We need a tabletop vanity mirror for people who do their own hair and make-up and want to see both sides of the head at once, not only the face. It stands on a dressing table or bathroom shelf, so expect damp air and make-up but no running water. Folded up, it should fit on the shelf like an ordinary round mirror: at most 300 mm wide, 220 mm deep and 520 mm high. Opened flat, it should give at least a metre of mirrors from end to end, each with at least 140 mm of glass so that it shows a whole face. Keep it under 4 kg.

It has to light the face evenly, with no cable. One finger should switch the light, and a set of ordinary shop-bought cells should last at least 7 hours. The main mirror should tilt at least 5 degrees forward and 30 degrees back, and stay at the angle it's given wherever the side mirrors are. The side mirrors should stay put too, with the main mirror leaning back up to 15 degrees. It mustn't fall over on a table that's 5 degrees out of level, however it's opened. I'd like all that to hold for 5,000 openings.

We plan on 20,000 a year. It will sell for about 150 dollars, so parts and assembly together should stay under 55. How it's made, and by whom, is up to you.

## Design

## A metre of mirror from a 300 mm package

Three panels at the closed width limit give 3 x 300 = 900 mm, which is too short. Five panels of 200 mm are enough: a lit centre and two folding pairs, 1,133 mm across when open.

| Question | Choice | Alternative and why it loses |
|---|---|---|
| Panels | Five, 200 mm round | Three: 900 mm at most |
| Wing brake | Spring pin in the hinge (roots to change) | Four bought torque hinges: more pieces and screws, against a 55 dollar limit |
| Stability | 1.75 kg ballast | Plastic base at the full 220 mm: tips, as worked below |
| Head support | Fork at the sides | Neck behind the head: in the way of the battery door |
| Cells | Four AA in the head | AAA: about 1 Ah, against 1.5 Ah needed; cells in the base: a wire across the tilt joint |

## What the open wings do to the stand

An inner wing weighs about 0.22 kg and an outer one 0.21 kg. Straight out, a pair pulls on its root hinge with (0.22 x 0.1185 + 0.21 x 0.3585) x 9.81 = 1.0 N m. With both pairs straight forward, and their hinges ahead of the tilt axis, the head sees about 2.2 N m.

At an estimated 3.7 kg, that moves the centre of mass 2.2 / (3.7 x 9.81) = 61 mm forward. A 5 degree slope adds 160 x tan 5 = 14 mm, taking its height as 160 mm. The total is 75 mm, inside the 108 mm radius of the foot pad. Without ballast the first term alone is 2.2 / (1.95 x 9.81) = 115 mm, beyond even a 110 mm radius. With it, the 33 mm left gives way to 3.7 x 9.81 x 0.033 / 0.465 = 2.6 N at the top rim. A 195 mm base with 1.4 kg of iron would have 13 mm left and give way to 0.9 N. So the base nearly fills the 220 mm, and the ballast leaves only some of the 4 kg, for the brake's release and the torque hinges.

The ballast is an iron disc 174 mm across and 11 mm thick: 243 cm³ x 7.2 = 1.75 kg. It sits low inside a 218 mm conical base.

## Folding two pairs over one face

Each outer wing closes face to face on its inner wing. The left pair then folds over the centre glass and the right pair over the left. The right hinge lugs therefore stand 11.6 mm further forward.

The left pair's outer hinge ends up beside the right lugs. Its inner tray reaches only 109.5 mm from centre to hinge, against 120 mm on the right, which leaves 0.9 mm to the lugs. The price is a fixed folding order and separate left and right trays.

Wings are 5.5 mm thick: a 2.5 mm floor, 1 mm tape and 1.5 mm glass, with the glass 0.5 mm below the rim. The whole closed stack stands 23.5 mm in front of the head.

## Hinges that hold without a catch

At 15 degrees of lean a root hinge must hold 1.0 x sin 15 = 0.26 N m. Each hinge has five interleaved knuckles on a coiled spring pin, 4.3 mm across when free, squeezed into 4.0 mm bores at the roots and 4.15 mm at the tips. At a root it is gripped over 43 mm in the inner tray and 14 mm in the lugs, so it stays in the tray and turns in the lugs. The estimated torque is 0.39 to 0.73 N m.

The pin takes its size from the tighter piece, so the two pieces' bores must match within about 0.01 mm. Moulded holes scatter more than that. They are moulded 0.2 mm small and reamed together, and reamed pieces stay together.

## Tilting against friction

At each side, two nylon washers grip a 3 mm wall of the housing. Four disc springs press them with 457 N: 457 x 0.2 x 4.6 mm x 2 faces = 0.84 N m a side, or 1.7 N m together. The springs are 0.6 mm compressed, so slight creep of the plastic doesn't release the brake. A slotted nut resets it from outside.

The stand tips at 3.7 x 9.81 x 0.108 = 3.9 N m. If dry friction scatters by a third either way, a brake sure of the 2.2 N m case may reach 4.4 N m and lift the base before the head tilts, so this one falls short there. It needs a hand release that springs shut: shut, it must hold well over 2.2 N m without play; open, it must drag well under 8 N x 0.1 m = 0.8 N m, or a push still lifts the base first. With the wings forward, 2.2 N m drops a head let loose, so the release must sit where the hand that opens it also holds the head.

The fork is two 7 mm steel rods. Lifted by one arm at the 4 kg limit, the rod sees 39 N x 110 mm / 33.7 mm³ = 127 MPa at the hub's mouth, and about as much at the pin hole inside, under the steel's 235 MPa yield. A one-piece fork would have to be threaded through the post, and its 8.5 mm welding collars wouldn't pass the 8 mm holes. Each half instead enters an aluminium hub from its own side and is cross-pinned. One M8 bolt clamps hub, post, base and ballast.

## Light with no wire across a joint

The ring takes 1.3 W at 6 V, or 0.22 A; 7 hours need 1.5 Ah. Four AA cells fit behind the centre glass in a head 24 mm deep. C cells, 26 mm thick, would not. Twenty-four LEDs shine through an opal ring. A touch electrode behind the glass needs no opening and no push on the tilting head.

## Pieces and processes at 20,000 a year

This volume pays for moulds and dies.

| Pieces | Material | Process and what it asks |
|---|---|---|
| Base, cover, cap, door | ABS | Injection moulding: even walls, draft |
| Housing, four trays | ABS | Injection moulding with slides for the hinge bores, then reaming |
| Diffuser | Opal acrylic | Injection moulding: even wall over the LEDs |
| Ballast | Cast iron | Sand casting: draft, round corners |
| Post | Mild steel | Sawn tube, cross-drilled, powder coated |
| Yoke halves | Mild steel | Upset, bent to one radius, drilled, chromed |
| Hub | Aluminium 6061 | Turned, then drilled in a jig |
| Sleeves, studs, nuts | Cold-heading steel | Headed, finished by drilling, milling or threading, plated |
| Keyed washers | Stainless steel | Stamped |
| Contacts | Brass, nickel plated | Progressive die |
| Cell springs | Spring steel | Coiled, nickel plated |
| Boards | FR4 | Etched, parts on one side |
| Pad, tapes | Foam | Steel-rule die |

Glass, hinge pins, yoke pins, disc springs, nylon washers, screws, tie bolt, its washers and cells are bought in standard or cut sizes.

## Order of assembly

1. Weld the sleeves to the yoke halves and plate them. Pin both halves into hub and post, then press on the cap.
2. Bolt up base and ballast; add cover and pad.
3. Fit contacts and LED ring to the housing. Hang it between the sleeves with studs pushed out from inside, and set the friction.
4. Screw in the diffuser, solder the leads, try the light and bond the centre glass.
5. Tape the wing glasses. Ream and pin each pair, then ream and pin the pairs to the head, left first.
6. Load the cells and close the door.

## Check against the brief

The model below still lacks the brake's hand release and the torque hinges. It can't go to the mould maker without them: the first guards against toppling, the last are needed for 5,000 openings.

| Target | Verdict |
|---|---|
| Both sides of the head at once | To be tested: the outer wings can turn in to face the user from either side, but the sight lines have still to be drawn |
| Closed 300 x 220 x 520 mm | Met as drawn: 271 x 218 x 465; the parts still to come must keep within the limits |
| 1 m open; 140 mm glasses | Met: 1,133 mm; 160 mm centre, 193 mm wings |
| Under 4 kg | To be tested: about 3.7 kg estimated, before the brake's release and the torque hinges |
| Even light, one-finger switch | To be tested |
| 7 hours | To be tested: 8 hours expected |
| Tilt 5 forward, 30 back | Met: stops at 6.5 forward and 186.5 back |
| Head stays wherever the wings are | Missed: with all four straight forward, 2.2 N m beats 1.7 and the head sinks to its forward stop, until the brake is changed |
| Wings stay at 15 degrees | To be tested: at least 0.39 N m estimated at a root, 0.26 needed; 0.14 at a tip, 0.06 needed |
| Stands on 5 degrees | To be tested: 75 mm of 108 mm used |
| 5,000 openings | Missed by estimate: dry wear may bring a root hinge down to its needed torque after 2,500 to 4,300. The roots need bought torque hinges of which even the weakest still holds over 0.26 N m after 5,000, of a size and price still to be found; wear of the tip hinges and the tilt brake has yet to be worked out; the cycle test decides |
| Damp air | To be tested: most metal is plated, coated or stainless, but the hub is bare aluminium, its spring pins are only oiled, and nothing is sealed. The hub must be anodised, the pins made stainless and the boards lacquered |
| Make-up | Not shown: its oils and solvents can craze stressed ABS and acrylic. Pinned knuckles and the diffuser must be tried with them, and the plastic changed if they crack |
| Under 55 dollars | Not costed: quotes for pieces and assembly are needed first; spring pins as brakes, stock tube and rod, and moulded knuckles serve it, the large base, the brake's release and the torque hinges don't |

Other limits and open points:

- A push on the top rim needs 1.7 / 0.1 = 17 N to tilt the head, but lifts the base at about 8 N. This stays open until the hand release is designed in; for now the head must be twisted between thumb and fingers, or the post held.
- The stand may turn on the table while a wing is moved, unless it is held. The pad's grip must be worked out against the torque hinges chosen.
- With heavy forward load, a head just raised settles by up to 2.9 degrees of play in the keyed washers. That misses the brief too, so the new brake must be keyed without play.
- Beyond about 23 degrees of lean, where the pull reaches 1.0 x sin 23 = 0.39 N m, the loosest root hinges let an extended pair swing.
- An outer wing forced past its open stop may yield the inner tray from about 8 N at the rim. The tray needs a thicker floor or ribs at that hinge before its mould is cut.

design.py (build123d, millimetres) builds the pieces and their assembly, and ends with product, the parts list, where each made piece names the folder of its shop programs. Its other words: bodies: what moves as one, the first standing still; joins: how the copies of a body hold; joints: a tree, each at 0 in the pose drawn; after: joints that move first; holds_by: the pair that keeps a setting, or hand, or load; flexible: thin and springy; stops: copies that meet at the end of a range; cables: drawn only; order: each copy with the way it comes from, and how far; show: about six seconds of the product at work; yearly: how many are made in a year; spec: the ratings, loads, sizes and flows of such a product; turn: leaves its place by turning; tolerances: datums, sizes and fits that matter, by piece. Part 1 of 2:

FILE: design.py
"""Five-panel folding table mirror with a touch-switched light ring."""

from math import copysign, cos, radians, sin, tan

from build123d import *


DRAFT, RIB_DRAFT = 1, 0.5
WALL = 2  # moulded walls
SCREW_D, SCREW_L, PILOT_D, CLEAR_D, BOSS_D = 2.9, 9.5, 2.3, 3.2, 6  # thread-forming screws

# Base
BASE_R, BASE_TOP_R, BASE_RIM_Z, BASE_TOP_Z = 109, 27, 12, 57
PAD_T = 1
BASE_WALL, BASE_RIB = 2.5, 1.6
SOCKET_Z, BALLAST_Z = 27, 24  # top and underside of the socket's floor
BALLAST_R, BALLAST_FLAT_R, BALLAST_T = 87, 76, 11
COVER_SCREW_R, COVER_CUP_D, COVER_CUP_H, ACCESS_D = 98, 6.6, 2.6, 24
BOLT_D, BOLT_L, BOLT_HOLE, BOLT_WASHER_T = 8, 200, 9, 1.6  # M8 tie bolt, tightened to 4 N m
POST_WASHER_T = 1.5  # spreads the tube's edge over the socket's floor

# Post and yoke
POST_D, CAP_D, CAP_Z, CAP_H = 30, 33, 240.5, 15
POST_WALL, POST_L, CAP_GRIP, CAP_RIB = 1, 221.5, 0.35, 1.2
HUB_D, HUB_L, HUB_FLANGE_D, HUB_FLANGE = 27.6, 55, 29.5, 3.5
HUB_DRILL, HUB_DRILL_DEPTH, HUB_TAP_DEPTH = 6.8, 23, 20.5
AXIS_Z, TILT = 358.5, 12  # the head leans back
YOKE_D, YOKE_X, YOKE_R, POST_HOLE = 7, 124, 119, 8
YOKE_DROP, COLLAR_D, COLLAR_L = 4.5, 8.5, 4  # each half of the yoke ends in an upset collar, welded under its sleeve
YOKE_SLANT, YOKE_GAP, HUB_HOLE = 4, 1, 7.1  # the halves' straight ends meet in the hub
LOCK_D, LOCK_L, LOCK_WALL, LOCK_X, PUNCH_D = 2.5, 16, 0.5, 7, 4  # a spring pin through each end takes the tilting torque
POST_Z = SOCKET_Z + POST_WASHER_T
POST_TOP = POST_Z + POST_L
ARC_X, ARC_Z = YOKE_X - YOKE_R, AXIS_Z - YOKE_DROP - COLLAR_L  # centre of a half's arc
SLANT = radians(YOKE_SLANT)
YOKE_Z = ARC_Z - YOKE_R / cos(SLANT) - ARC_X * tan(SLANT)  # where the axes of the two ends cross
YOKE_STRAIGHT = (ARC_X + YOKE_R * sin(SLANT)) / cos(SLANT)
CROSS_Z = YOKE_Z + POST_D / 2 * tan(SLANT)

# Pivots, measured along x from the middle
SLEEVE_D, SLEEVE_END, SLEEVE_EDGE, DOME_D, DOME_H = 11, 131, 0.25, 10.5, 4.5
KEY_DEPTH, SLEEVE_WEB, SLEEVE_HOLE, SLEEVE_BORE = 9.5, 2.5, 4.5, 6.3
SOCKET_PLAY = 0.25  # the stud's room in the headed socket, before both are plated
KEY_RIB, KEY_RIB_PITCH, KEY_GRIP = 0.8, 2.8, 0.1  # four crush ribs in the socket grip the stud's flats without play
MOUTH_D, MOUTH_L, MOUTH_LEAD = 6.3, 5, 1  # a round mouth keeps the ribs short, so that the nut can draw the stud in
STUD_D, STUD_AF, STUD_M, STUD_BLANK, STUD_PITCH = 6, 4.5, 4, 3.55, 0.7
STUD_HEAD_T, STUD_NECK, STUD_SHANK, STUD_L, STUD_THREAD = 2.2, 2.5, 19.5, 37.5, 16
NUT_D, NUT_L, NUT_TAP, NUT_DRILL, SLOT_W, SLOT_DEPTH = 6, 9, 8, 9.5, 0.8, 1.3  # a screwdriver sets the friction from outside, 0.85 turn from touching
SEAT_IN, SEAT_OUT, SEAT_W, PIVOT_HOLE = 97.5, 100.5, 17, 6.2  # flat wall between the washers
NYLON_T, NYLON_D, KEYED_T, KEY_PLAY = 1.6, 12, 2, 0.1
DISC_D, DISC_BORE, DISC_T, DISC_CONE = 12.5, 6.2, 0.7, 0.3  # DIN 2093 A 12.5
DISC_COUNT, DISC_TRAVEL = 4, 0.15  # stacked alternately: 457 N over 0.6 mm, or 0.85 N m a side at a friction of 0.2
DISC_PITCH = DISC_T + DISC_CONE - DISC_TRAVEL
SLEEVE_START = SEAT_OUT + NYLON_T
SLEEVE_L = SLEEVE_END - SLEEVE_START
KEYED_X = SEAT_IN - NYLON_T
STUD_X = KEYED_X - KEYED_T - DISC_COUNT * DISC_PITCH

# Head: x along the tilt axis, y up the glass, z toward the user
HEAD_R, BACK, FACE, STACK_GAP, PIVOT_Z = 100, -9, 15, 0.6, 1.5
EAR_X, EAR_T, LUG_W, LUG_L = 116, 6.5, 8.2, 15
SHELF, SHELF_GAP = 8.5, 0.2  # an open wing stops on a shelf beside each lug
GUSSET_R, GUSSET_Z = 124, -6  # the lugs' walls run down the side of the housing
GLASS_D, GLASS_T, GLASS_Z, TAPE_T = 160, 2, 12.8, 1  # centre mirror
TAPE_R, TAPE_W, TOUCH_GAP = 79.5, 8, 32
BOARD_T, RING_OUT, RING_IN, LED_COUNT = 0.8, 93, 80.5, 24
SCREW_R, FLANGE_R, FLANGE_Z, LEDGE_R, RIM_PLAY = 66, 61, 7.5, 70, 0.8
TOUCH_W, TOUCH_H, TOUCH_Y, ELECTRODE_D, ELECTRODE_Y = 28, 28, -61, 14, -5.5
RING_WIRES = [(-3, -86.5), (3, -86.5)]  # plus, return
TOUCH_WIRES = [(11, 11), (-11, 11), (11, -11), (-11, -11)]  # cells plus and minus, ring plus and return

# Bay for four AA cells (IEC LR6, 14.5 x 50.5 at most)
CELL_D, CELL_L, CELL_PITCH, CELL_Z = 14.3, 50.3, 15, 0.4
BAY_W, BAY_H, BAY_Y, BAY_FLOOR, BAY_WALL = 61, 69, 4, 7.8, 1.6
CONTACT_X, CONTACT_T, CONTACT_H, DIMPLE_D, DIMPLE_H = 28.7, 0.4, 14.6, 2, 1.2
STEM_W, RAIL_W, RAIL_T, BARB, BARB_BITE, TAG_W, TAG_L, CONTACT_HOLE = 2, 5, 1.2, 0.4, 0.2, 4, 4, 1.5
SPRING_D, SPRING_WIRE, SPRING_FREE = 5.5, 0.5, 8.5
DOOR_GAP, DOOR_TAB_X, CATCH_W, CATCH_BITE, LATCH_T, LATCH_H = 0.25, 15, 10, 0.8, 1.3, 12
TAB_PLAY, CATCH_PLAY = 0.2, 0.5  # the catch swings outward as it flexes, and still clears its sill
SCOOP_W, SCOOP_L, LIP = 18, 10, 1  # room for a fingertip beside the latch's lip
CELL_YS = [(k - 1.5) * CELL_PITCH for k in range(4)]
TAG_Y = BAY_FLOOR - CELL_Z + TAG_L - 1.7
PLUS_X = CONTACT_X - CONTACT_T - DIMPLE_H
SPRING_L = PLUS_X + CONTACT_X - CONTACT_T - CELL_L
BAY_LOW, BAY_HIGH, INSIDE = BAY_Y - BAY_H / 2, BAY_Y + BAY_H / 2, BACK + WALL
SILL = INSIDE + WALL

# Wings: back on z = 0, mirror upward
WING_T, EDGE_R, BLEND_R = 5.5, 0.8, 6
KNUCKLE_PITCH, KNUCKLE_L, KNUCKLE_R, NOTCH, WINDOW_L = 15.3, 15, 4, 4.3, 11
ROOT_X, RIGHT_REACH = 118.5, 120
LEFT_REACH = 109.5  # shorter, to pass the right lugs
WING_RIM, WING_FLOOR, TAB_RIB, WING_GLASS_D, WING_GLASS_T = 2.5, 2.5, 1.5, 193, 1.5
LEAF_GAP = 0.3  # between closed wings, so that they meet far from their hinge
# Each hinge pin is a light coiled spring pin (ISO 8751, 2.25 turns of 0.22 strip), drawn free. It winds up evenly from end to end,
# so the tight bores of a hinge share its whole force: they are long, and one reamer sizes them in both pieces at once.
PIN_D, PIN_L, PIN_WALL, PIN_FREE, FREE_BORE = 4, 75, 0.5, 4.3, 4.4  # ordered in this length, 4.25 to 4.35 free
TIP_BORE = 4.15  # wider than at a root, to spare the thin rings beside the windows
ROOT_GRIP, TRAY_GRIP = 7, 14  # tight bore in each lug, and in a tray's outermost knuckles
REAM_STOCK = 0.2  # the tight bores are moulded so much smaller
HINGE_L = 4 * KNUCKLE_PITCH + KNUCKLE_L
THREE, TWO = (-2 * KNUCKLE_PITCH, 0, 2 * KNUCKLE_PITCH), (-KNUCKLE_PITCH, KNUCKLE_PITCH)
TIP_Z = WING_T + LEAF_GAP / 2  # from a tray's back to the hinge between the two wings of a pair
LEFT_Z = FACE + STACK_GAP + TIP_Z  # middle of the closed pair
RIGHT_Z = LEFT_Z + 2 * TIP_Z + LEAF_GAP
LUGS = [(-ROOT_X, LEFT_Z + TIP_Z - KNUCKLE_R), (ROOT_X, RIGHT_Z + TIP_Z - KNUCKLE_R)]

LOW = (Align.CENTER, Align.CENTER, Align.MIN)
HIGH = (Align.CENTER, Align.CENTER, Align.MAX)


def up(z):
    return Plane.XY.offset(z)


def tapered(amount, angle=DRAFT, mode=Mode.ADD):
    """Extrudes the last sketch up or down, narrowing by the draft angle."""
    for prism in extrude(amount=amount, mode=Mode.PRIVATE).solids():
        ends = prism.faces().filter_by(Plane.XY).sort_by(Axis.Z, reverse=amount < 0)
        add(prism.draft(prism.faces() - ends, Plane(ends[0].center(), z_dir=(0, 0, amount)), angle), mode=mode)


def four(radius):
    return PolarLocations(radius, 4, start_angle=45)


def turned(points, rounds={}):
    """An (r, z) outline revolved about z; rounds gives a radius for some of its corners, by index."""
    with BuildPart() as body:
        with BuildSketch(Plane.XZ) as outline:
            Polygon(*points, align=None)
            for k, radius in rounds.items():
                fillet(outline.vertices().sort_by_distance(points[k])[0], radius)
        revolve(axis=Axis.Z)
    return body.part


# Stand

def make_base():
    rim, socket, top = BASE_R - BASE_WALL, POST_D / 2 + 0.2, BASE_TOP_Z - BASE_WALL
    outside = [(BASE_R, PAD_T), (BASE_R - 0.2, BASE_RIM_Z), (BASE_TOP_R, BASE_TOP_Z)]
    inside = [(BASE_TOP_R - 0.7, top), (rim - 0.2, BASE_RIM_Z - 1.4), (rim, PAD_T)]
    boss_z = PAD_T + COVER_CUP_H + WALL
    with BuildPart() as base:
        with BuildSketch(up(BASE_TOP_Z)):  # ribs that bear on the ballast
            with PolarLocations(socket + 1, 6):
                Rectangle(BALLAST_FLAT_R - socket - 1, BASE_RIB, align=(Align.MIN, Align.CENTER))
        tapered(BALLAST_Z - BASE_TOP_Z, RIB_DRAFT)
        with four(COVER_SCREW_R), Locations((0, 0, boss_z)):
            Cone(BOSS_D / 2, BOSS_D / 2 + 0.3, 16, align=LOW)
            Cylinder(PILOT_D / 2, SCREW_L, align=LOW, mode=Mode.SUBTRACT)
        add(turned([(0, 0), (rim, 0), (rim, BASE_RIM_Z), (BASE_TOP_R - 1, top + 1), (0, top + 1)]), mode=Mode.INTERSECT)
        add(turned([*outside, (socket + 0.28, BASE_TOP_Z), (socket, SOCKET_Z), (BOLT_HOLE / 2, SOCKET_Z), (BOLT_HOLE / 2, BALLAST_Z),
                    (socket + WALL, BALLAST_Z), (socket + WALL + 0.3, top), *inside], {1: 4, 2: 6, 3: 0.5, 8: 1, 9: 3.5, 10: 1.5}))
    return base.part


def make_ballast():
    under = BALLAST_Z - BALLAST_T
    with BuildPart() as ballast:
        add(turned([(0, BALLAST_Z), (BALLAST_FLAT_R, BALLAST_Z), (BALLAST_R - 0.2, under + 5), (BALLAST_R, under), (0, under)], {1: 6, 2: 3}))
        Hole(BOLT_HOLE / 2)
    return ballast.part


def make_cover():
    with BuildPart() as cover:
        Cylinder(BASE_R - BASE_WALL - RIM_PLAY, WALL, align=LOW)
        Hole(ACCESS_D / 2)
        with four(COVER_SCREW_R):
            Cone(COVER_CUP_D / 2 + WALL, COVER_CUP_D / 2 + WALL - 0.1, COVER_CUP_H + WALL, align=LOW)
            Cylinder(COVER_CUP_D / 2, COVER_CUP_H, align=LOW, mode=Mode.SUBTRACT)
            Hole(CLEAR_D / 2)
    return cover.part


def make_pad():
    with BuildPart() as pad:
        Cylinder(BASE_R - 0.5, PAD_T, align=LOW)
        Hole(ACCESS_D / 2)
        with four(COVER_SCREW_R):
            Hole(COVER_CUP_D / 2)
    return pad.part


def make_post():
    with BuildPart() as post:
        Cylinder(POST_D / 2, POST_L, align=LOW)
        Hole(POST_D / 2 - POST_WALL)
        with Locations(Plane.YZ.shift_origin((0, 0, CROSS_Z - POST_Z))):
            Hole(POST_HOLE / 2)
    return post.part


def yoke_axis(z=YOKE_Z):
    """On the axis of the right yoke half's straight end, with x along it and z along its pin."""
    return Pos(0, 0, z) * Rot(0, -YOKE_SLANT, 0)


def make_hub():
    """Plug in the top of the post: the yoke's halves enter from the sides, their pins from above and the tie bolt from below."""
    bore, body, flange = HUB_DRILL / 2, HUB_D / 2, HUB_FLANGE_D / 2
    tapped, drilled = HUB_TAP_DEPTH - HUB_L, HUB_DRILL_DEPTH - HUB_L
    with BuildPart() as hub:
        add(turned([(0, HUB_FLANGE), (flange, HUB_FLANGE), (flange, 0), (body, 0), (body, 1 - HUB_L), (body - 1, -HUB_L),
                    (BOLT_D / 2, -HUB_L), (BOLT_D / 2, tapped), (bore, tapped), (bore, drilled), (0, drilled + 0.6 * bore)]))
        with PolarLocations(0, 2), Locations(yoke_axis(YOKE_Z - POST_TOP)):
            with Locations(Pos(-YOKE_GAP / 2, 0, 0) * OUTWARD):
                Cylinder(HUB_HOLE / 2, POST_D, align=LOW, mode=Mode.SUBTRACT)
            with Locations((LOCK_X, 0, -LOCK_L / 2)):
                Cylinder(LOCK_D / 2, HUB_L, align=LOW, mode=Mode.SUBTRACT)
            with Locations((LOCK_X, 0, LOCK_L / 2)):
                Cylinder(PUNCH_D / 2, HUB_L, align=LOW, mode=Mode.SUBTRACT)
                Cone(0, PUNCH_D / 2, 0.3 * PUNCH_D, align=HIGH, mode=Mode.SUBTRACT)
    return hub.part


def make_cap():
    bore, depth = POST_D / 2 + 0.15, CAP_H - WALL
    with BuildPart() as cap:
        with PolarLocations((POST_D - CAP_GRIP + CAP_RIB) / 2, 8), Locations((0, 0, 1)):  # crush ribs
            Cone(CAP_RIB / 2 - 0.13, CAP_RIB / 2, depth, align=LOW)
        add(turned([(0, CAP_H), (CAP_D / 2 - 0.15, CAP_H), (CAP_D / 2, 0), (bore + 0.15, 0), (bore, depth), (0, depth)], {1: 1.5}))
    return cap.part


def make_yoke():
    """One half of the yoke, about the centre of its arc."""
    with BuildPart() as yoke:
        with BuildSketch(), Locations((YOKE_R, 0)):
            Circle(YOKE_D / 2)
        revolve(axis=Axis.Y, revolution_arc=90 - YOKE_SLANT)
        with Locations((YOKE_R, 0, 0)):
            Cylinder(COLLAR_D / 2, COLLAR_L, align=LOW)
        with Locations(YOKE_END * Pos(YOKE_GAP, 0, 0) * OUTWARD):
            Cylinder(YOKE_D / 2, YOKE_STRAIGHT - YOKE_GAP, align=LOW)
        with Locations(YOKE_END * Pos(LOCK_X, 0, 0)):
            Cylinder(LOCK_D / 2, LOCK_L, mode=Mode.SUBTRACT)
    return yoke.part


def double_d(play=0):
    """Section of the stud's shank: round, with two flats."""
    with BuildSketch() as section:
        Circle((STUD_D + play) / 2)
        Rectangle(2 * STUD_D, STUD_AF + play, mode=Mode.INTERSECT)
    return section.sketch


def ribbed_key():
    """Section of the sleeve's socket at its crush ribs."""
    with BuildSketch() as section:
        add(double_d(SOCKET_PLAY))
        with GridLocations(KEY_RIB_PITCH, STUD_AF - KEY_GRIP + KEY_RIB, 2, 2):
            Circle(KEY_RIB / 2, mode=Mode.SUBTRACT)
    return section.sketch


def mouth():
    """The socket's round mouth and its lead-in, as (r, z) from the axis outward."""
    r, depth = MOUTH_D / 2, MOUTH_L + MOUTH_LEAD
    return [(0, depth), (r - MOUTH_LEAD, depth), (r, MOUTH_L), (r, 0)]


def make_sleeve():
    """Barrel on a tip of the yoke: the stud is keyed in its inner end, and the nut enters the outer one."""
    with BuildPart() as sleeve:
        Cylinder(SLEEVE_D / 2, SLEEVE_L, align=LOW)
        chamfer(sleeve.edges().filter_by(GeomType.CIRCLE), SLEEVE_EDGE)
        with BuildSketch():
            add(ribbed_key())
        extrude(amount=KEY_DEPTH, mode=Mode.SUBTRACT)
        add(turned([(0, 0), *mouth()[::-1]]), mode=Mode.SUBTRACT)
        with Locations((0, 0, SLEEVE_L)):
            CounterBoreHole(SLEEVE_HOLE / 2, SLEEVE_BORE / 2, SLEEVE_L - KEY_DEPTH - SLEEVE_WEB)
        with BuildSketch(Plane.YZ.offset(YOKE_DROP)), Locations((0, YOKE_X - SLEEVE_START)):  # seat for the collar
            Circle(COLLAR_D / 2 + 0.05)
        extrude(amount=SLEEVE_D, mode=Mode.SUBTRACT)
    return sleeve.part


def dome_arc():
    return Edge.make_tangent_arc((0, DOME_H), (1, 0), (DOME_D / 2, 0.6))


def make_pivot_nut():
    """Dome with a tapped barrel."""
    bore = (STUD_M - STUD_PITCH) / 2
    with BuildPart() as nut:
        with BuildSketch(Plane.XZ):
            with BuildLine():
                add(dome_arc())
                Polyline(dome_arc() @ 0, (0, NUT_DRILL - NUT_L + 0.6 * bore), (bore, NUT_DRILL - NUT_L), (bore, NUT_TAP - NUT_L),
                         (STUD_M / 2, NUT_TAP - NUT_L), (STUD_M / 2, -NUT_L), (NUT_D / 2, -NUT_L), (NUT_D / 2, 0), (DOME_D / 2, 0), dome_arc() @ 1)
            make_face()
        revolve(axis=Axis.Z)
        with Locations((0, 0, DOME_H)):
            Box(DOME_D, SLOT_W, SLOT_DEPTH, align=HIGH, mode=Mode.SUBTRACT)
    return nut.part


def make_stud():
    """Goes in from inside the head; its flat head bears on the disc springs."""
    with BuildPart() as stud:
        Cylinder(DISC_D / 2, STUD_HEAD_T, align=LOW)
        Cylinder(STUD_D / 2, STUD_NECK, align=HIGH)
        with BuildSketch():
            add(double_d())
        extrude(amount=-STUD_SHANK)
        Cylinder(STUD_BLANK / 2, STUD_L, align=HIGH)
        with Locations((0, 0, -STUD_L)):
            Cylinder(STUD_M / 2, STUD_THREAD, align=LOW)
    return stud.part


def make_keyed_washer():
    with BuildPart() as washer:
        with BuildSketch():
            Circle(DISC_D / 2)
            add(double_d(KEY_PLAY), mode=Mode.SUBTRACT)
        extrude(amount=KEYED_T)
    return washer.part


# Head

def knuckles(x, z, ys, foot=0, size=(2 * KNUCKLE_R, KNUCKLE_L), angle=DRAFT):
    """Round-topped posts about the hinge axis at x, z. Their square heels stop an outer wing just past straight."""
    with BuildPart() as posts:
        with BuildSketch(up(foot)), Locations([(x, y) for y in ys]):
            Rectangle(*size)
        tapered(z + KNUCKLE_R - 0.1 - foot, angle)
        fillet(posts.edges().filter_by(Axis.Y).group_by(Axis.Z)[-1], KNUCKLE_R - 0.2)
    return posts.part


def tight(ys, grip):
    """How far from a hinge's middle the bore is tight, for that grip in the outermost of these knuckles."""
    return ys[-1] - KNUCKLE_L / 2 + grip


def bores(axes, stock, angles=(-90, 90)):
    """Pin holes from both ends of each hinge (x, z, y, d): tight at d, less the reamer's stock, as far as y, then clear of the pin."""
    with BuildPart() as pins:
        for x, z, y, d in axes:
            r = (d - stock) / 2
            with Locations([Pos(x, 0, z) * Rot(angle, 0, 0) for angle in angles]):
                add(turned([(0, 0), (r, 0), (r, y), (FREE_BORE / 2, y + 0.5), (FREE_BORE / 2 + 0.4, y + HINGE_L / 2), (0, y + HINGE_L / 2)]))
    return pins.part


def lug_axes():
    return [(x, z, tight(TWO, ROOT_GRIP), PIN_D) for x, z in LUGS]


def shelves(x, z, foot, wall=0):
    """The two shelves outside the root hinge at x, z; with a wall, their hollows."""
    with BuildPart() as blocks:
        with BuildSketch(up(foot)), Locations([(x + copysign(SHELF - wall, x) / 2, y) for y in TWO]):
            Rectangle(SHELF - wall, LUG_L - 2 * wall)
        tapered(z - KNUCKLE_R - SHELF_GAP - wall - foot, RIB_DRAFT)
    return blocks.part


def ear_pockets():
    """Hollows behind the two ears, between the gussets, and up into the four lugs and their shelves."""
    lug, edge = LUG_L - 2 * WALL, EAR_X - WALL
    with BuildPart() as pockets:
        with BuildSketch(up(FACE - EAR_T)):
            Rectangle(2 * edge, HINGE_L - 2 * WALL)
            with Locations([(0, y) for y in TWO]):
                Rectangle(2 * edge, LUG_L, mode=Mode.SUBTRACT)
        tapered(EAR_T - WALL, RIB_DRAFT)
        with BuildSketch(up(GUSSET_Z)), Locations([(0, y) for y in TWO]):
            Rectangle(2 * (ROOT_X + SHELF - WALL), lug)
        tapered(FACE - WALL - GUSSET_Z, RIB_DRAFT)
        for x, z in LUGS:
            with BuildSketch(up(FACE - EAR_T)), Locations([(x, y) for y in TWO]):
                Rectangle(LUG_W - 2 * WALL, lug)
            tapered(z - KNUCKLE_R - FACE + EAR_T, RIB_DRAFT)
            add(shelves(x, z, FACE - EAR_T, WALL))
    return pockets.part

def bay_block(wall=0):
    """The room of the battery bay; with a wall, its outside."""
    with BuildPart() as block:
        with BuildSketch(up(BACK)), Locations((0, BAY_Y)):
            RectangleRounded(BAY_W + 2 * wall, BAY_H + 2 * wall, 1 + wall)
        tapered(BAY_FLOOR + wall - BACK)
    return block.part


def scoop():
    """Hollow in the back of the housing beside the door's latch."""
    with BuildPart() as hollow:
        with BuildSketch(up(BACK)), Locations((0, BAY_HIGH)):
            RectangleRounded(SCOOP_W, 2 * SCOOP_L, 5)
        tapered(WALL, 45)
    return hollow.part

def make_bay():
    """Battery bay with its contact slots, and windows for the door's tabs and latch."""
    end, rail = 2 * CELL_PITCH, CONTACT_X - CONTACT_T - RAIL_T
    stems = [(1, y) for y in (-end, 0, end)] + [(-1, y) for y in (-end, -CELL_PITCH, CELL_PITCH, end)]
    with BuildPart() as bay:
        add(bay_block(BAY_WALL))
        with BuildSketch(up(INSIDE)), Locations((0, BAY_HIGH)):  # floor of the scoop, and the latch's sill
            RectangleRounded(SCOOP_W + WALL, 2 * SCOOP_L + WALL, 6)
        tapered(WALL, 45)
        add(bay_block(), mode=Mode.SUBTRACT)
        with BuildSketch(up(BAY_FLOOR)):
            for side, y in stems:  # a tee between each two contacts
                with Locations((side * (rail + RAIL_T / 2), y + 0.25 * RAIL_W * (y == -end))):
                    Rectangle(RAIL_T, RAIL_W / (2 if y == -end else 1))
                with Locations((side * (rail + 2), y)):
                    Rectangle(4, STEM_W)
            with Locations([(side * (CONTACT_X + 1), y) for side in (1, -1) for y in CELL_YS]):
                Rectangle(2, STEM_W)  # pads behind the contacts
            with Locations((0, end + BAY_WALL / 2)):
                Rectangle(BAY_W + 1, BAY_WALL)  # keeps the cells off the latch
        tapered(INSIDE - BAY_FLOOR, RIB_DRAFT)
        with BuildSketch(up(BAY_FLOOR)), GridLocations(0, CELL_PITCH, 1, 3):
            Rectangle(CELL_L - 10, RAIL_T)
        extrude(amount=-3)
        for places, sill in (([(DOOR_TAB_X, BAY_LOW - 1), (-DOOR_TAB_X, BAY_LOW - 1)], INSIDE - TAB_PLAY), ([(0, BAY_HIGH + 1)], SILL)):
            with BuildSketch(up(BAY_FLOOR + BAY_WALL)), Locations(places):
                Rectangle(CATCH_W + 1.5, 4)
            tapered(sill - BAY_FLOOR - BAY_WALL, mode=Mode.SUBTRACT)
        with Locations([(0.75 - CONTACT_X, y, BAY_FLOOR) for y in CELL_YS[::3]]):
            Box(1.5, TAG_W + 1, BAY_WALL, align=LOW, mode=Mode.SUBTRACT)
    return bay.part


def make_housing(stock=0):
    heel = HEAD_R - 0.45  # the rim's draft
    with BuildPart() as housing:
        with BuildSketch(up(FACE)), Locations([(0, y) for y in TWO]):  # feet of the lugs
            Rectangle(2 * (ROOT_X + SHELF), LUG_L)
        tapered(GUSSET_Z - FACE, RIB_DRAFT)
        add(turned([(0, GUSSET_Z), (HEAD_R - 1, GUSSET_Z), (GUSSET_R, FACE - EAR_T - 1), (GUSSET_R + EAR_T, FACE), (0, FACE)]), mode=Mode.INTERSECT)
        with BuildSketch(up(FACE)):  # ears
            Rectangle(2 * EAR_X, HINGE_L)
        tapered(-EAR_T, RIB_DRAFT)
        for x, z in LUGS:
            add(knuckles(x, z, TWO, FACE, (LUG_W, LUG_L), RIB_DRAFT))
            add(shelves(x, z, FACE))
        add(ear_pockets(), mode=Mode.SUBTRACT)
        add(bores(lug_axes(), stock), mode=Mode.SUBTRACT)
        add(turned([(0, BACK), (heel, BACK), (HEAD_R, FACE), (0, FACE)], {1: 3}))
        add(turned([(0, INSIDE), (heel - WALL, INSIDE), (HEAD_R - WALL, FACE), (0, FACE)], {1: 1}), mode=Mode.SUBTRACT)
        with PolarLocations(0, 2):  # flat seats for the friction washers
            with Locations(((SEAT_IN + HEAD_R) / 2 - 0.5, 0, INSIDE)):
                Box(HEAD_R - SEAT_IN - 1, SEAT_W, PIVOT_Z + NYLON_D / 2 + 0.5 - INSIDE, align=LOW)
            with Locations(((SEAT_OUT + HEAD_R) / 2 - 0.75, 0, GUSSET_Z)):
                Box(SEAT_OUT - HEAD_R + 1.5, SEAT_W, FACE - 1 - GUSSET_Z, align=LOW)
        with Locations((0, 0, PIVOT_Z)):
            Cylinder(PIVOT_HOLE / 2, 2 * EAR_X, rotation=(0, 90, 0), mode=Mode.SUBTRACT)
        add(bay_block(BAY_WALL), mode=Mode.SUBTRACT)
        add(make_bay())
        add(scoop(), mode=Mode.SUBTRACT)
        with four(SCREW_R), Locations((0, 0, INSIDE)):
            Cone(BOSS_D / 2 + 0.15, BOSS_D / 2, FLANGE_Z - INSIDE, align=LOW)
            Cone(PILOT_D / 2 - 0.13, PILOT_D / 2, FLANGE_Z - INSIDE, align=LOW, mode=Mode.SUBTRACT)
        with Locations((0, 0, INSIDE)):  # centres the LED ring
            add(ring(2 * RING_IN - 3.4, 2 * RING_IN - 1, 1))
        with Locations((HEAD_R + 2, 0, FACE)):  # rest for the closed wings
            Cylinder(2, STACK_GAP, align=LOW)
    return housing.part


def make_diffuser():
    """Opal ring round the centre glass, with a ledge for its tape and a flange for four screws."""
    out, well, ledge, flange = HEAD_R - WALL - RIM_PLAY, GLASS_D / 2 + 1, GLASS_Z - TAPE_T, FLANGE_Z
    with BuildPart() as diffuser:
        add(turned([(out, flange + 1), (out - 0.1, FACE), (well, FACE), (well - 0.1, ledge), (LEDGE_R, ledge), (LEDGE_R, flange + WALL),
                    (FLANGE_R, flange + WALL), (FLANGE_R, flange), (LEDGE_R + WALL, flange), (LEDGE_R + WALL, ledge - WALL),
                    (well + WALL - 0.1, ledge - WALL), (well + WALL, FACE - WALL), (out - WALL - 0.1, FACE - WALL), (out - WALL, flange + 1)],
                   {1: 0.8, 2: 0.5, 8: 0.8, 10: 1.5, 11: 0.8, 12: 0.8}))
        with four(SCREW_R):
            Hole(CLEAR_D / 2)
        with Locations((0, TOUCH_Y, ledge)):
            Box(TOUCH_GAP, TOUCH_H + 2, FACE, align=HIGH, mode=Mode.SUBTRACT)
    return diffuser.part


def make_led_ring():
    return ring(2 * RING_IN, 2 * RING_OUT, BOARD_T)


def make_touch_board():
    with BuildPart() as board:
        with BuildSketch():
            RectangleRounded(TOUCH_W, TOUCH_H, 1.5)
        extrude(amount=BOARD_T)
    return board.part


def make_tape():
    with BuildPart() as tape:
        with BuildSketch():
            Circle(TAPE_R)
            Circle(TAPE_R - TAPE_W, mode=Mode.SUBTRACT)
            Rectangle(TOUCH_GAP, 2 * TAPE_R, align=(Align.CENTER, Align.MAX), mode=Mode.SUBTRACT)
        extrude(amount=TAPE_T)
    return tape.part


def contact_outline(cells):
    """Corners (x, y, radius) of a plate for one or two cells: a barb each side, and a solder tag on the single one."""
    half, foot = (cells * CELL_PITCH - STEM_W) / 2 + BARB_BITE, BAY_FLOOR - CELL_Z
    side = [(half - BARB, foot - CONTACT_H, 1), (half - BARB, foot - 4, 0), (half, foot - 3.7, 0), (half, foot - 2, 0), (half - 0.6, foot, 0.3)]
    if cells == 1:
        side += [(TAG_W / 2, foot, 0.3), (TAG_W / 2, foot + TAG_L, 1)]
    return side + [(-x, y, r) for x, y, r in side[::-1]]


def make_contact(cells, hole_y):
    with BuildPart() as contact:
        with BuildSketch() as outline:
            Polygon(*[corner[:2] for corner in contact_outline(cells)], align=None)
            for x, y, radius in contact_outline(cells):
                if radius:
                    fillet(outline.vertices().sort_by_distance((x, y))[0], radius)
            with Locations((0, hole_y)):
                Circle(CONTACT_HOLE / 2, mode=Mode.SUBTRACT)
        extrude(amount=CONTACT_T)
        with GridLocations(CELL_PITCH, 0, cells, 1):  # a dimple meets a cell's plus, or centres a spring
            with Locations((0, 0, CONTACT_T)):
                Cone(DIMPLE_D / 2 + DIMPLE_H, DIMPLE_D / 2, DIMPLE_H, align=LOW)
            Cone(DIMPLE_D / 2 + DIMPLE_H, DIMPLE_D / 2, DIMPLE_H, align=LOW, mode=Mode.SUBTRACT)
    return contact.part


def make_bridge():
    return make_contact(2, 0)


def make_terminal():
    return make_contact(1, TAG_Y)


def make_spring():
    """Coil spring at its fitted length, drawn as a tube."""
    return ring(SPRING_D - 2 * SPRING_WIRE, SPRING_D, SPRING_L)


def make_door():
    """Battery door with two tabs and a U-shaped latch, which has a lip to pull it by."""
    root, tip, bottom, catch = BAY_HIGH - 6.3, BAY_HIGH - DOOR_GAP, INSIDE + LATCH_H, SILL + CATCH_PLAY
    latch = [(root, INSIDE), (root + 0.5, bottom), (tip - 0.8, bottom), (tip - 0.2, catch + 3), (BAY_HIGH + CATCH_BITE, catch + 0.5),
             (BAY_HIGH + CATCH_BITE, catch), (tip, catch), (tip, BACK), (tip + LIP, BACK), (tip + LIP, BACK - LIP), (tip - LATCH_T + 0.1, BACK - LIP),
             (tip - 0.8 - LATCH_T, bottom - LATCH_T), (root + 0.5 + LATCH_T, bottom - LATCH_T), (root + LATCH_T, INSIDE)]
    with BuildPart() as door:
        with BuildSketch(Plane.YZ) as profile:
            Polygon(*latch, align=None)
            for k, radius in {1: 2, 2: 2, 11: 0.8, 12: 0.8}.items():
                fillet(profile.vertices().sort_by_distance(latch[k])[0], radius)
        extrude(amount=CATCH_W / 2, both=True)
        draft(door.faces().filter_by(Axis.X), up(INSIDE), DRAFT)
        with BuildSketch(up(BACK)):
            with Locations((0, BAY_Y)):
                RectangleRounded(BAY_W - 2 * DOOR_GAP, BAY_H - 2 * DOOR_GAP, 1)
            with Locations((0, root + LATCH_T + 5)):
                Rectangle(CATCH_W + 3, 10, mode=Mode.SUBTRACT)
        extrude(amount=WALL)
        with Locations((DOOR_TAB_X, BAY_LOW, INSIDE), (-DOOR_TAB_X, BAY_LOW, INSIDE)):
            Box(CATCH_W, 5, BAY_WALL, align=LOW)
    return door.part


# Wings

def windows(reach):
    """Openings in the back of the outer hinge's three knuckles, through which the pin shows."""
    with BuildPart() as cuts:
        with BuildSketch(), Locations([(reach - PIN_D / 2 - 0.6, y) for y in THREE]):
            Rectangle(2 * KNUCKLE_R, WINDOW_L, align=(Align.MIN, Align.CENTER))
        tapered(TIP_Z, 2 * DRAFT)
    return cuts.part


def make_tray(hinges, stock):
    """A wing's tray, with a tab for each hinge (x, z, places of its knuckles, their bore)."""
    ends = [0] + [x - NOTCH if x > 0 else x + NOTCH for x, *_ in hinges]
    middle, length = (max(ends) + min(ends)) / 2, max(ends) - min(ends)
    with BuildPart() as tray:
        with BuildSketch() as outline:
            Circle(HEAD_R)
            with Locations((middle, 0)):
                Rectangle(length, HINGE_L)
            fillet(outline.vertices().filter_by(lambda v: 1 < abs(v.X) < HEAD_R), BLEND_R)
            for x, z, ys, bore in hinges:
                with Locations([(x / 2, y) for y in ys]):
                    Rectangle(abs(x), KNUCKLE_L)
            fillet(outline.vertices().filter_by(lambda v: abs(v.Y) < THREE[2] and min(abs(v.X - end) for end in ends) < 0.01), 0.3)
        tapered(WING_T)
        for x, z, ys, bore in hinges:
            add(knuckles(x, z, ys))
        fillet(tray.edges().group_by(Axis.Z)[0], EDGE_R)
        with BuildSketch(up(WING_T)):  # well for the glass, and ribbed hollows in the tabs
            with Locations((middle, 0)):
                Rectangle(length - 2 * WALL, HINGE_L - 2 * WALL)
            for x, z, ys, bore in hinges:
                with Locations([(x / 2, y) for y in ys]):
                    Rectangle(abs(x) - 2 * NOTCH, KNUCKLE_L - 2 * WALL)
            with GridLocations(0, KNUCKLE_PITCH / 2, 1, 9):
                Rectangle(2 * RIGHT_REACH, TAB_RIB, mode=Mode.SUBTRACT)
            Circle(HEAD_R - 0.5, mode=Mode.SUBTRACT)
            Circle(HEAD_R - WING_RIM)
        tapered(WING_FLOOR - WING_T, mode=Mode.SUBTRACT)
        add(bores(tray_axes(hinges), stock), mode=Mode.SUBTRACT)
    return tray.part


def tray_axes(hinges):
    return [(x, z, tight(ys, TRAY_GRIP), bore) for x, z, ys, bore in hinges]


def inner_hinges(reach):
    return [(-ROOT_X, KNUCKLE_R, THREE, PIN_D), (reach, TIP_Z, THREE, TIP_BORE)]


def outer_hinges(reach):
    return [(reach, TIP_Z, TWO, TIP_BORE)]


def make_inner_tray(reach, stock=0):
    return make_tray(inner_hinges(reach), stock) - windows(reach)


def make_outer_tray(reach, stock=0):
    return make_tray(outer_hinges(reach), stock)


# Bought parts

def ring(bore, outside, height):
    return turned([(bore / 2, 0), (outside / 2, 0), (outside / 2, height), (bore / 2, height)])


def make_glass(diameter, thickness):
    return Cylinder(diameter / 2, thickness, align=LOW)


def make_disc_spring():
    """Drawn unloaded about its middle; the nut presses it DISC_TRAVEL flatter."""
    low = -(DISC_T + DISC_CONE) / 2
    return turned([(DISC_D / 2, low), (DISC_D / 2, low + DISC_T), (DISC_BORE / 2, -low), (DISC_BORE / 2, low + DISC_CONE)])


def spring_pin(diameter, wall, length):
    """A tube with tapered ends; slot and coils are left out."""
    r = diameter / 2
    return turned([(r - wall, 0), (r - 0.2, 0), (r, -0.6), (r, 0.6 - length), (r - 0.2, -length), (r - wall, -length)])


def make_bolt():
    with BuildPart() as bolt:
        with BuildSketch():
            RegularPolygon(6.5, 6, major_radius=False)
        extrude(amount=5.3)
        Cylinder(BOLT_D / 2, BOLT_L, align=HIGH)
    return bolt.part


def make_screw():
    r = SCREW_D / 2
    return turned([(0, 2.4), (2.75, 2.4), (2.75, 0), (r, 0), (r, 2.3 - SCREW_L), (0.3, -SCREW_L), (0, -SCREW_L)], {1: 1})


def make_cell():
    r, shoulder = CELL_D / 2, CELL_L - 1.2
    return turned([(0, 0), (r, 0), (r, shoulder), (2.55, shoulder), (2.55, CELL_L), (0, CELL_L)], {1: 0.5, 2: 0.5})


# Places

HEAD = Pos(0, 0, AXIS_Z) * Rot(90 - TILT, 0, 0) * Pos(0, 0, -PIVOT_Z)
RIGHT_INNER = HEAD * Pos(0, 0, RIGHT_Z + TIP_Z) * Rot(0, 180, 0)
RIGHT_OUTER = HEAD * Pos(0, 0, RIGHT_Z - TIP_Z) * Rot(0, 0, 180)
LEFT_INNER = HEAD * Pos(0, 0, LEFT_Z + TIP_Z) * Rot(180, 0, 0)
LEFT_OUTER = HEAD * Pos(0, 0, LEFT_Z - TIP_Z)
TRAYS = [RIGHT_INNER, RIGHT_OUTER, LEFT_INNER, LEFT_OUTER]
HINGES = [LUGS[1], (-RIGHT_REACH, RIGHT_Z), LUGS[0], (LEFT_REACH, LEFT_Z)]
YOKE_END = Pos(-ARC_X, 0, 0) * yoke_axis(YOKE_Z - ARC_Z)  # in the yoke half's own frame
HALVES = list(PolarLocations(0, 2))
SIDES = [Pos(0, 0, AXIS_Z) * half for half in HALVES]
TOUCH = Pos(0, TOUCH_Y, GLASS_Z) * Rot(0, 180, 0)
INWARD, OUTWARD = Rot(0, -90, 0), Rot(0, 90, 0)


def in_bay(side, y, x=CONTACT_X):
    """On a cell's axis at one end of the bay, with z toward the other end."""
    return HEAD * Location(Plane((side * x, y, CELL_Z), x_dir=(0, -side, 0), z_dir=(-side, 0, 0)))


if __name__ == "__main__":
    screw, tape, spring, cell, bridge, terminal = make_screw(), make_tape(), make_spring(), make_cell(), make_bridge(), make_terminal()
    yoke, sleeve, stud, keyed, pivot_nut, disc = make_yoke(), make_sleeve(), make_stud(), make_keyed_washer(), make_pivot_nut(), make_disc_spring()
    nylon, wing_glass = ring(6.4, NYLON_D, NYLON_T), make_glass(WING_GLASS_D, WING_GLASS_T)
    pin, lock_pin = spring_pin(PIN_FREE, PIN_WALL, PIN_L), spring_pin(LOCK_D, LOCK_WALL, LOCK_L)
    under_ballast = Pos(0, 0, BALLAST_Z - BALLAST_T) * Rot(180, 0, 0)
    assembly = Compound(children=[
        make_base(),  # Base-1
        make_ballast(),  # Ballast-1
        Pos(0, 0, PAD_T) * make_cover(),  # Bottom cover-1
        make_pad(),  # Foot pad-1
        *[at * Pos(0, 0, PAD_T + COVER_CUP_H) * Rot(180, 0, 0) * screw for at in four(COVER_SCREW_R)],  # Cover screw
        under_ballast * Pos(0, 0, BOLT_WASHER_T) * make_bolt(),  # Tie bolt-1
        under_ballast * ring(8.4, 16, BOLT_WASHER_T),  # Base washer-1
        Pos(0, 0, SOCKET_Z) * ring(8.4, POST_D, POST_WASHER_T),  # Post washer-1
        Pos(0, 0, POST_Z) * make_post(),  # Post-1
        Pos(0, 0, POST_TOP) * make_hub(),  # Hub-1
        Pos(0, 0, CAP_Z) * make_cap(),  # Cap-1
        *[half * Pos(ARC_X, 0, ARC_Z) * yoke for half in HALVES],  # Yoke
        *[half * yoke_axis() * Pos(LOCK_X, 0, LOCK_L / 2) * lock_pin for half in HALVES],  # Yoke pin
        *[side * Pos(SLEEVE_START, 0, 0) * OUTWARD * sleeve for side in SIDES],  # Pivot sleeve
        *[side * Pos(STUD_X, 0, 0) * INWARD * stud for side in SIDES],  # Pivot stud
        *[side * Pos(x, 0, 0) * INWARD * nylon for x in (SLEEVE_START, SEAT_IN) for side in SIDES],  # Friction washer
        *[side * Pos(KEYED_X, 0, 0) * INWARD * keyed for side in SIDES],  # Keyed washer
        *[side * Pos(STUD_X + (k + 0.5) * DISC_PITCH, 0, 0) * (INWARD if k % 2 else OUTWARD) * disc for k in range(DISC_COUNT) for side in SIDES],  # Disc spring
        *[side * Pos(SLEEVE_END, 0, 0) * OUTWARD * pivot_nut for side in SIDES],  # Pivot nut
        HEAD * make_housing(),  # Housing-1
        HEAD * Pos(0, 0, INSIDE) * make_led_ring(),  # LED ring-1
        HEAD * make_diffuser(),  # Diffuser-1
        *[HEAD * at * Pos(0, 0, FLANGE_Z + WALL) * screw for at in four(SCREW_R)],  # Head screw
        *[tray * Pos(0, 0, WING_FLOOR) * tape for tray in TRAYS],  # Mirror tape
        HEAD * Pos(0, 0, GLASS_Z - TAPE_T) * tape,  # Mirror tape-5
        HEAD * Pos(0, 0, GLASS_Z) * make_glass(GLASS_D, GLASS_T),  # Centre mirror-1
        HEAD * TOUCH * make_touch_board(),  # Touch board-1
        *[in_bay(side, y) * bridge for side, y in ((1, -CELL_PITCH), (-1, 0), (1, CELL_PITCH))],  # Bridge contact
        *[in_bay(-1, y) * terminal for y in CELL_YS[::3]],  # Terminal
        *[in_bay((-1) ** k, y, CONTACT_X - CONTACT_T) * spring for k, y in enumerate(CELL_YS)],  # Cell spring
        *[in_bay((-1) ** k, y, CELL_L - PLUS_X) * cell for k, y in enumerate(CELL_YS)],  # Cell
        HEAD * make_door(),  # Battery door-1
        RIGHT_INNER * make_inner_tray(RIGHT_REACH),  # Right inner tray-1
        RIGHT_OUTER * make_outer_tray(RIGHT_REACH),  # Right outer tray-1
        LEFT_INNER * make_inner_tray(LEFT_REACH),  # Left inner tray-1
        LEFT_OUTER * make_outer_tray(LEFT_REACH),  # Left outer tray-1
        *[tray * Pos(0, 0, WING_FLOOR + TAPE_T) * wing_glass for tray in TRAYS],  # Wing mirror
        *[HEAD * Pos(x, HINGE_L / 2 - 0.1, z) * Rot(-90, 0, 0) * pin for x, z in HINGES],  # Hinge pin
    ])


def at(x, y, z):
    """A point of the head, as it stands."""
    return list((HEAD * Pos(x, y, z)).position)


def way(x, y, z):
    return list(Vector(at(x, y, z)) - HEAD.position)


def copies(name, *numbers):
    return [f"{name}-{n}" for n in numbers]


def lead(colour, *points):
    """An insulated wire in the head, through (point, direction) pairs."""
    return {"d": 1.2, "finish": f"{colour} plastic", "through": [["head", at(*point), way(*direction)] for point, direction in points]}


def pad(k):
    return tuple((TOUCH * Pos(*TOUCH_WIRES[k], BOARD_T)).position)


FRONT, REAR, TOP, BOTTOM = way(0, 0, 1), way(0, 0, -1), way(0, 1, 0), way(0, -1, 0)
TAG_Z, WHITE = CELL_Z + TAG_Y, "white plastic"
WINGS = ["Right inner", "Right outer", "Left inner", "Left outer"]
MIRROR = {"material": "glass", "finish": "chrome"}  # clear glass, silvered and painted behind

product = {
    "name": "Five-panel folding LED table mirror",
    "yearly": 20000,

    "pieces": {
        "Base": {"folder": "base", "material": "ABS", "finish": WHITE},
        "Ballast": {"folder": "ballast", "material": "cast iron", "finish": "black paint"},
        "Bottom cover": {"folder": "cover", "material": "ABS", "finish": WHITE},
        "Foot pad": {"folder": "pad", "material": "foam", "finish": "dark grey foam"},  # self-adhesive EVA
        "Post": {"folder": "post", "material": "mild steel S235", "finish": "white paint"},

        "Hub": {"folder": "hub", "material": "aluminium 6061-T6", "finish": "aluminium"},
        "Cap": {"folder": "cap", "material": "ABS", "finish": WHITE},
        "Yoke": {"folder": "yoke", "material": "mild steel S235", "finish": "chrome"},
        "Pivot sleeve": {"folder": "sleeve", "material": "cold-heading steel C10C", "finish": "chrome"},
        "Pivot stud": {"folder": "stud", "material": "cold-heading steel C10C", "finish": "zinc steel",
                       "threads": [{"male": True, "d": STUD_M, "pitch": STUD_PITCH, "from": [0, 0, -STUD_L], "to": [0, 0, STUD_THREAD - STUD_L]}]},
        "Pivot nut": {"folder": "nut", "material": "cold-heading steel C10C", "finish": "chrome",  # with a locking patch in the thread
                      "threads": [{"male": False, "d": STUD_M, "pitch": STUD_PITCH, "from": [0, 0, -NUT_L], "to": [0, 0, NUT_TAP - NUT_L]}]},
        "Keyed washer": {"folder": "keyed_washer", "material": "stainless steel 304", "finish": "stainless steel"},
        "Housing": {"folder": "housing", "material": "ABS", "finish": WHITE},
        "Diffuser": {"folder": "diffuser", "material": "acrylic", "finish": "frosted opal plastic"},
        "LED ring": {"folder": "led_ring", "material": "FR4", "finish": "white FR4"},
        "Touch board": {"folder": "touch_board", "material": "FR4", "finish": "green FR4"},
        "Mirror tape": {"folder": "tape", "material": "foam", "finish": "white foam"},  # double-sided polyethylene foam tape
        "Bridge contact": {"folder": "bridge", "material": "brass C260", "finish": "nickel"},
        "Terminal": {"folder": "terminal", "material": "brass C260", "finish": "nickel"},
        "Cell spring": {"folder": "spring", "material": "spring steel", "finish": "nickel"},
        "Battery door": {"folder": "door", "material": "ABS", "finish": WHITE},
        **{f"{wing} tray": {"folder": wing.lower().replace(" ", "_"), "material": "ABS", "finish": WHITE} for wing in WINGS},
        "Centre mirror": {"bought": "mirror glass 160 x 2, ground edge, touch island in the silvering", "grams": 100, **MIRROR},
        "Wing mirror": {"bought": "mirror glass 193 x 1.5, ground edge", "grams": 110, **MIRROR},
        "Disc spring": {"bought": "disc spring DIN 2093 A, 12.5 x 6.2 x 0.7, 660 N", "material": "spring steel 51CrV4", "finish": "phosphated, dark grey", "grams": 0.5, "flexible": True},
        "Hinge pin": {"bought": "coiled spring pin ISO 8751 4 x 75, light duty, stainless", "material": "stainless spring steel 301", "finish": "stainless steel", "grams": 3.3, "flexible": True},
        "Yoke pin": {"bought": "slotted spring pin ISO 8752 2.5 x 16, heavy duty, 4.38 kN", "material": "spring steel", "finish": "oiled spring steel", "grams": 0.37},
        "Friction washer": {"bought": "NYLON M6"},
        "Tie bolt": {"bought": "ISO4017 M8x200"},
        "Base washer": {"bought": "ISO7089 M8"},
        "Post washer": {"bought": "large or penny washer M8, 30 x 1.5, zinc steel", "material": "mild steel S235", "finish": "zinc steel", "grams": 7.7},
        "Cover screw": {"bought": "TAPPING 2.9x9.5"},
        "Head screw": {"bought": "TAPPING 2.9x9.5"},
        "Cell": {"bought": "CELL AA"},
    },
    "bodies": {
        "stand": ["Base-1"],
        "head": ["Housing-1", "LED ring-1", "Diffuser-1", "Mirror tape-5", "Centre mirror-1", "Touch board-1", "Battery door-1", *copies("Head screw", 1, 2, 3, 4),
                 *copies("Bridge contact", 1, 2, 3), *copies("Terminal", 1, 2), *copies("Cell spring", 1, 2, 3, 4), *copies("Cell", 1, 2, 3, 4)],
        **{wing.lower(): [f"{wing} tray-1", f"Mirror tape-{n}", f"Wing mirror-{n}", f"Hinge pin-{n}"] for n, wing in enumerate(WINGS, 1)},
    },
    "joins": [
        ["Foot pad-1", "Bottom cover-1", "glue"],
        ["Cap-1", "Post-1", "press"],  # on its crush ribs
        *[[f"Pivot sleeve-{n}", f"Yoke-{n}", "weld"] for n in (1, 2)],  # TIG fillet all round, in a jig, polished to a blend before plating; the bead is left out
        *[[f"Pivot stud-{n}", f"Pivot sleeve-{n}", "press"] for n in (1, 2)],  # the nut draws it in between the crush ribs
        *[[f"Yoke pin-{n}", other, "press"] for n in (1, 2) for other in ("Hub-1", f"Yoke-{n}")],
        *[[contact, "Housing-1", "press"] for contact in copies("Bridge contact", 1, 2, 3) + copies("Terminal", 1, 2)],  # on their barbs
        *[[f"Cell spring-{n}", plate, "solder"] for n, plate in enumerate([*copies("Bridge contact", 1, 2, 3), "Terminal-2"], 1)],
        ["Battery door-1", "Housing-1", "snap"],
        ["LED ring-1", "Housing-1", "glue"],  # a film of transfer adhesive under both boards
        ["Touch board-1", "Centre mirror-1", "glue"],
        *[["Mirror tape-5", other, "glue"] for other in ("Diffuser-1", "Centre mirror-1")],
        *[[f"Mirror tape-{n}", other, "glue"] for n, wing in enumerate(WINGS, 1) for other in (f"{wing} tray-1", f"Wing mirror-{n}")],
        *[[f"Hinge pin-{n}", f"{wing} tray-1", "press"] for n, wing in enumerate(WINGS, 1)],  # each stays with the piece that grips more of it
    ],
    "joints": [
        {"name": "tilt", "type": "hinge", "on": "stand", "moves": "head", "at": [0, 0, AXIS_Z], "axis": [-1, 0, 0], "range": [-18.5, 174.5], "holds_by": ["Friction washer-1", "Housing-1"]},
        {"name": "right root", "type": "hinge", "on": "head", "moves": "right inner", "at": at(HINGES[0][0], 0, HINGES[0][1]), "axis": TOP, "range": [0, 181.3],
         "holds_by": ["Hinge pin-1", "Housing-1"]},
        {"name": "right tip", "type": "hinge", "on": "right inner", "moves": "right outer", "at": at(HINGES[1][0], 0, HINGES[1][1]), "axis": TOP, "range": [0, 184],
         "holds_by": ["Hinge pin-2", "Right inner tray-1"], "after": {"right root": 160}},
        {"name": "left root", "type": "hinge", "on": "head", "moves": "left inner", "at": at(HINGES[2][0], 0, HINGES[2][1]), "axis": BOTTOM, "range": [0, 181.3],
         "holds_by": ["Hinge pin-3", "Housing-1"], "after": {"right root": 160}},
        {"name": "left tip", "type": "hinge", "on": "left inner", "moves": "left outer", "at": at(HINGES[3][0], 0, HINGES[3][1]), "axis": BOTTOM, "range": [0, 184],
         "holds_by": ["Hinge pin-4", "Left inner tray-1"], "after": {"right root": 160, "left root": 160}},
    ],
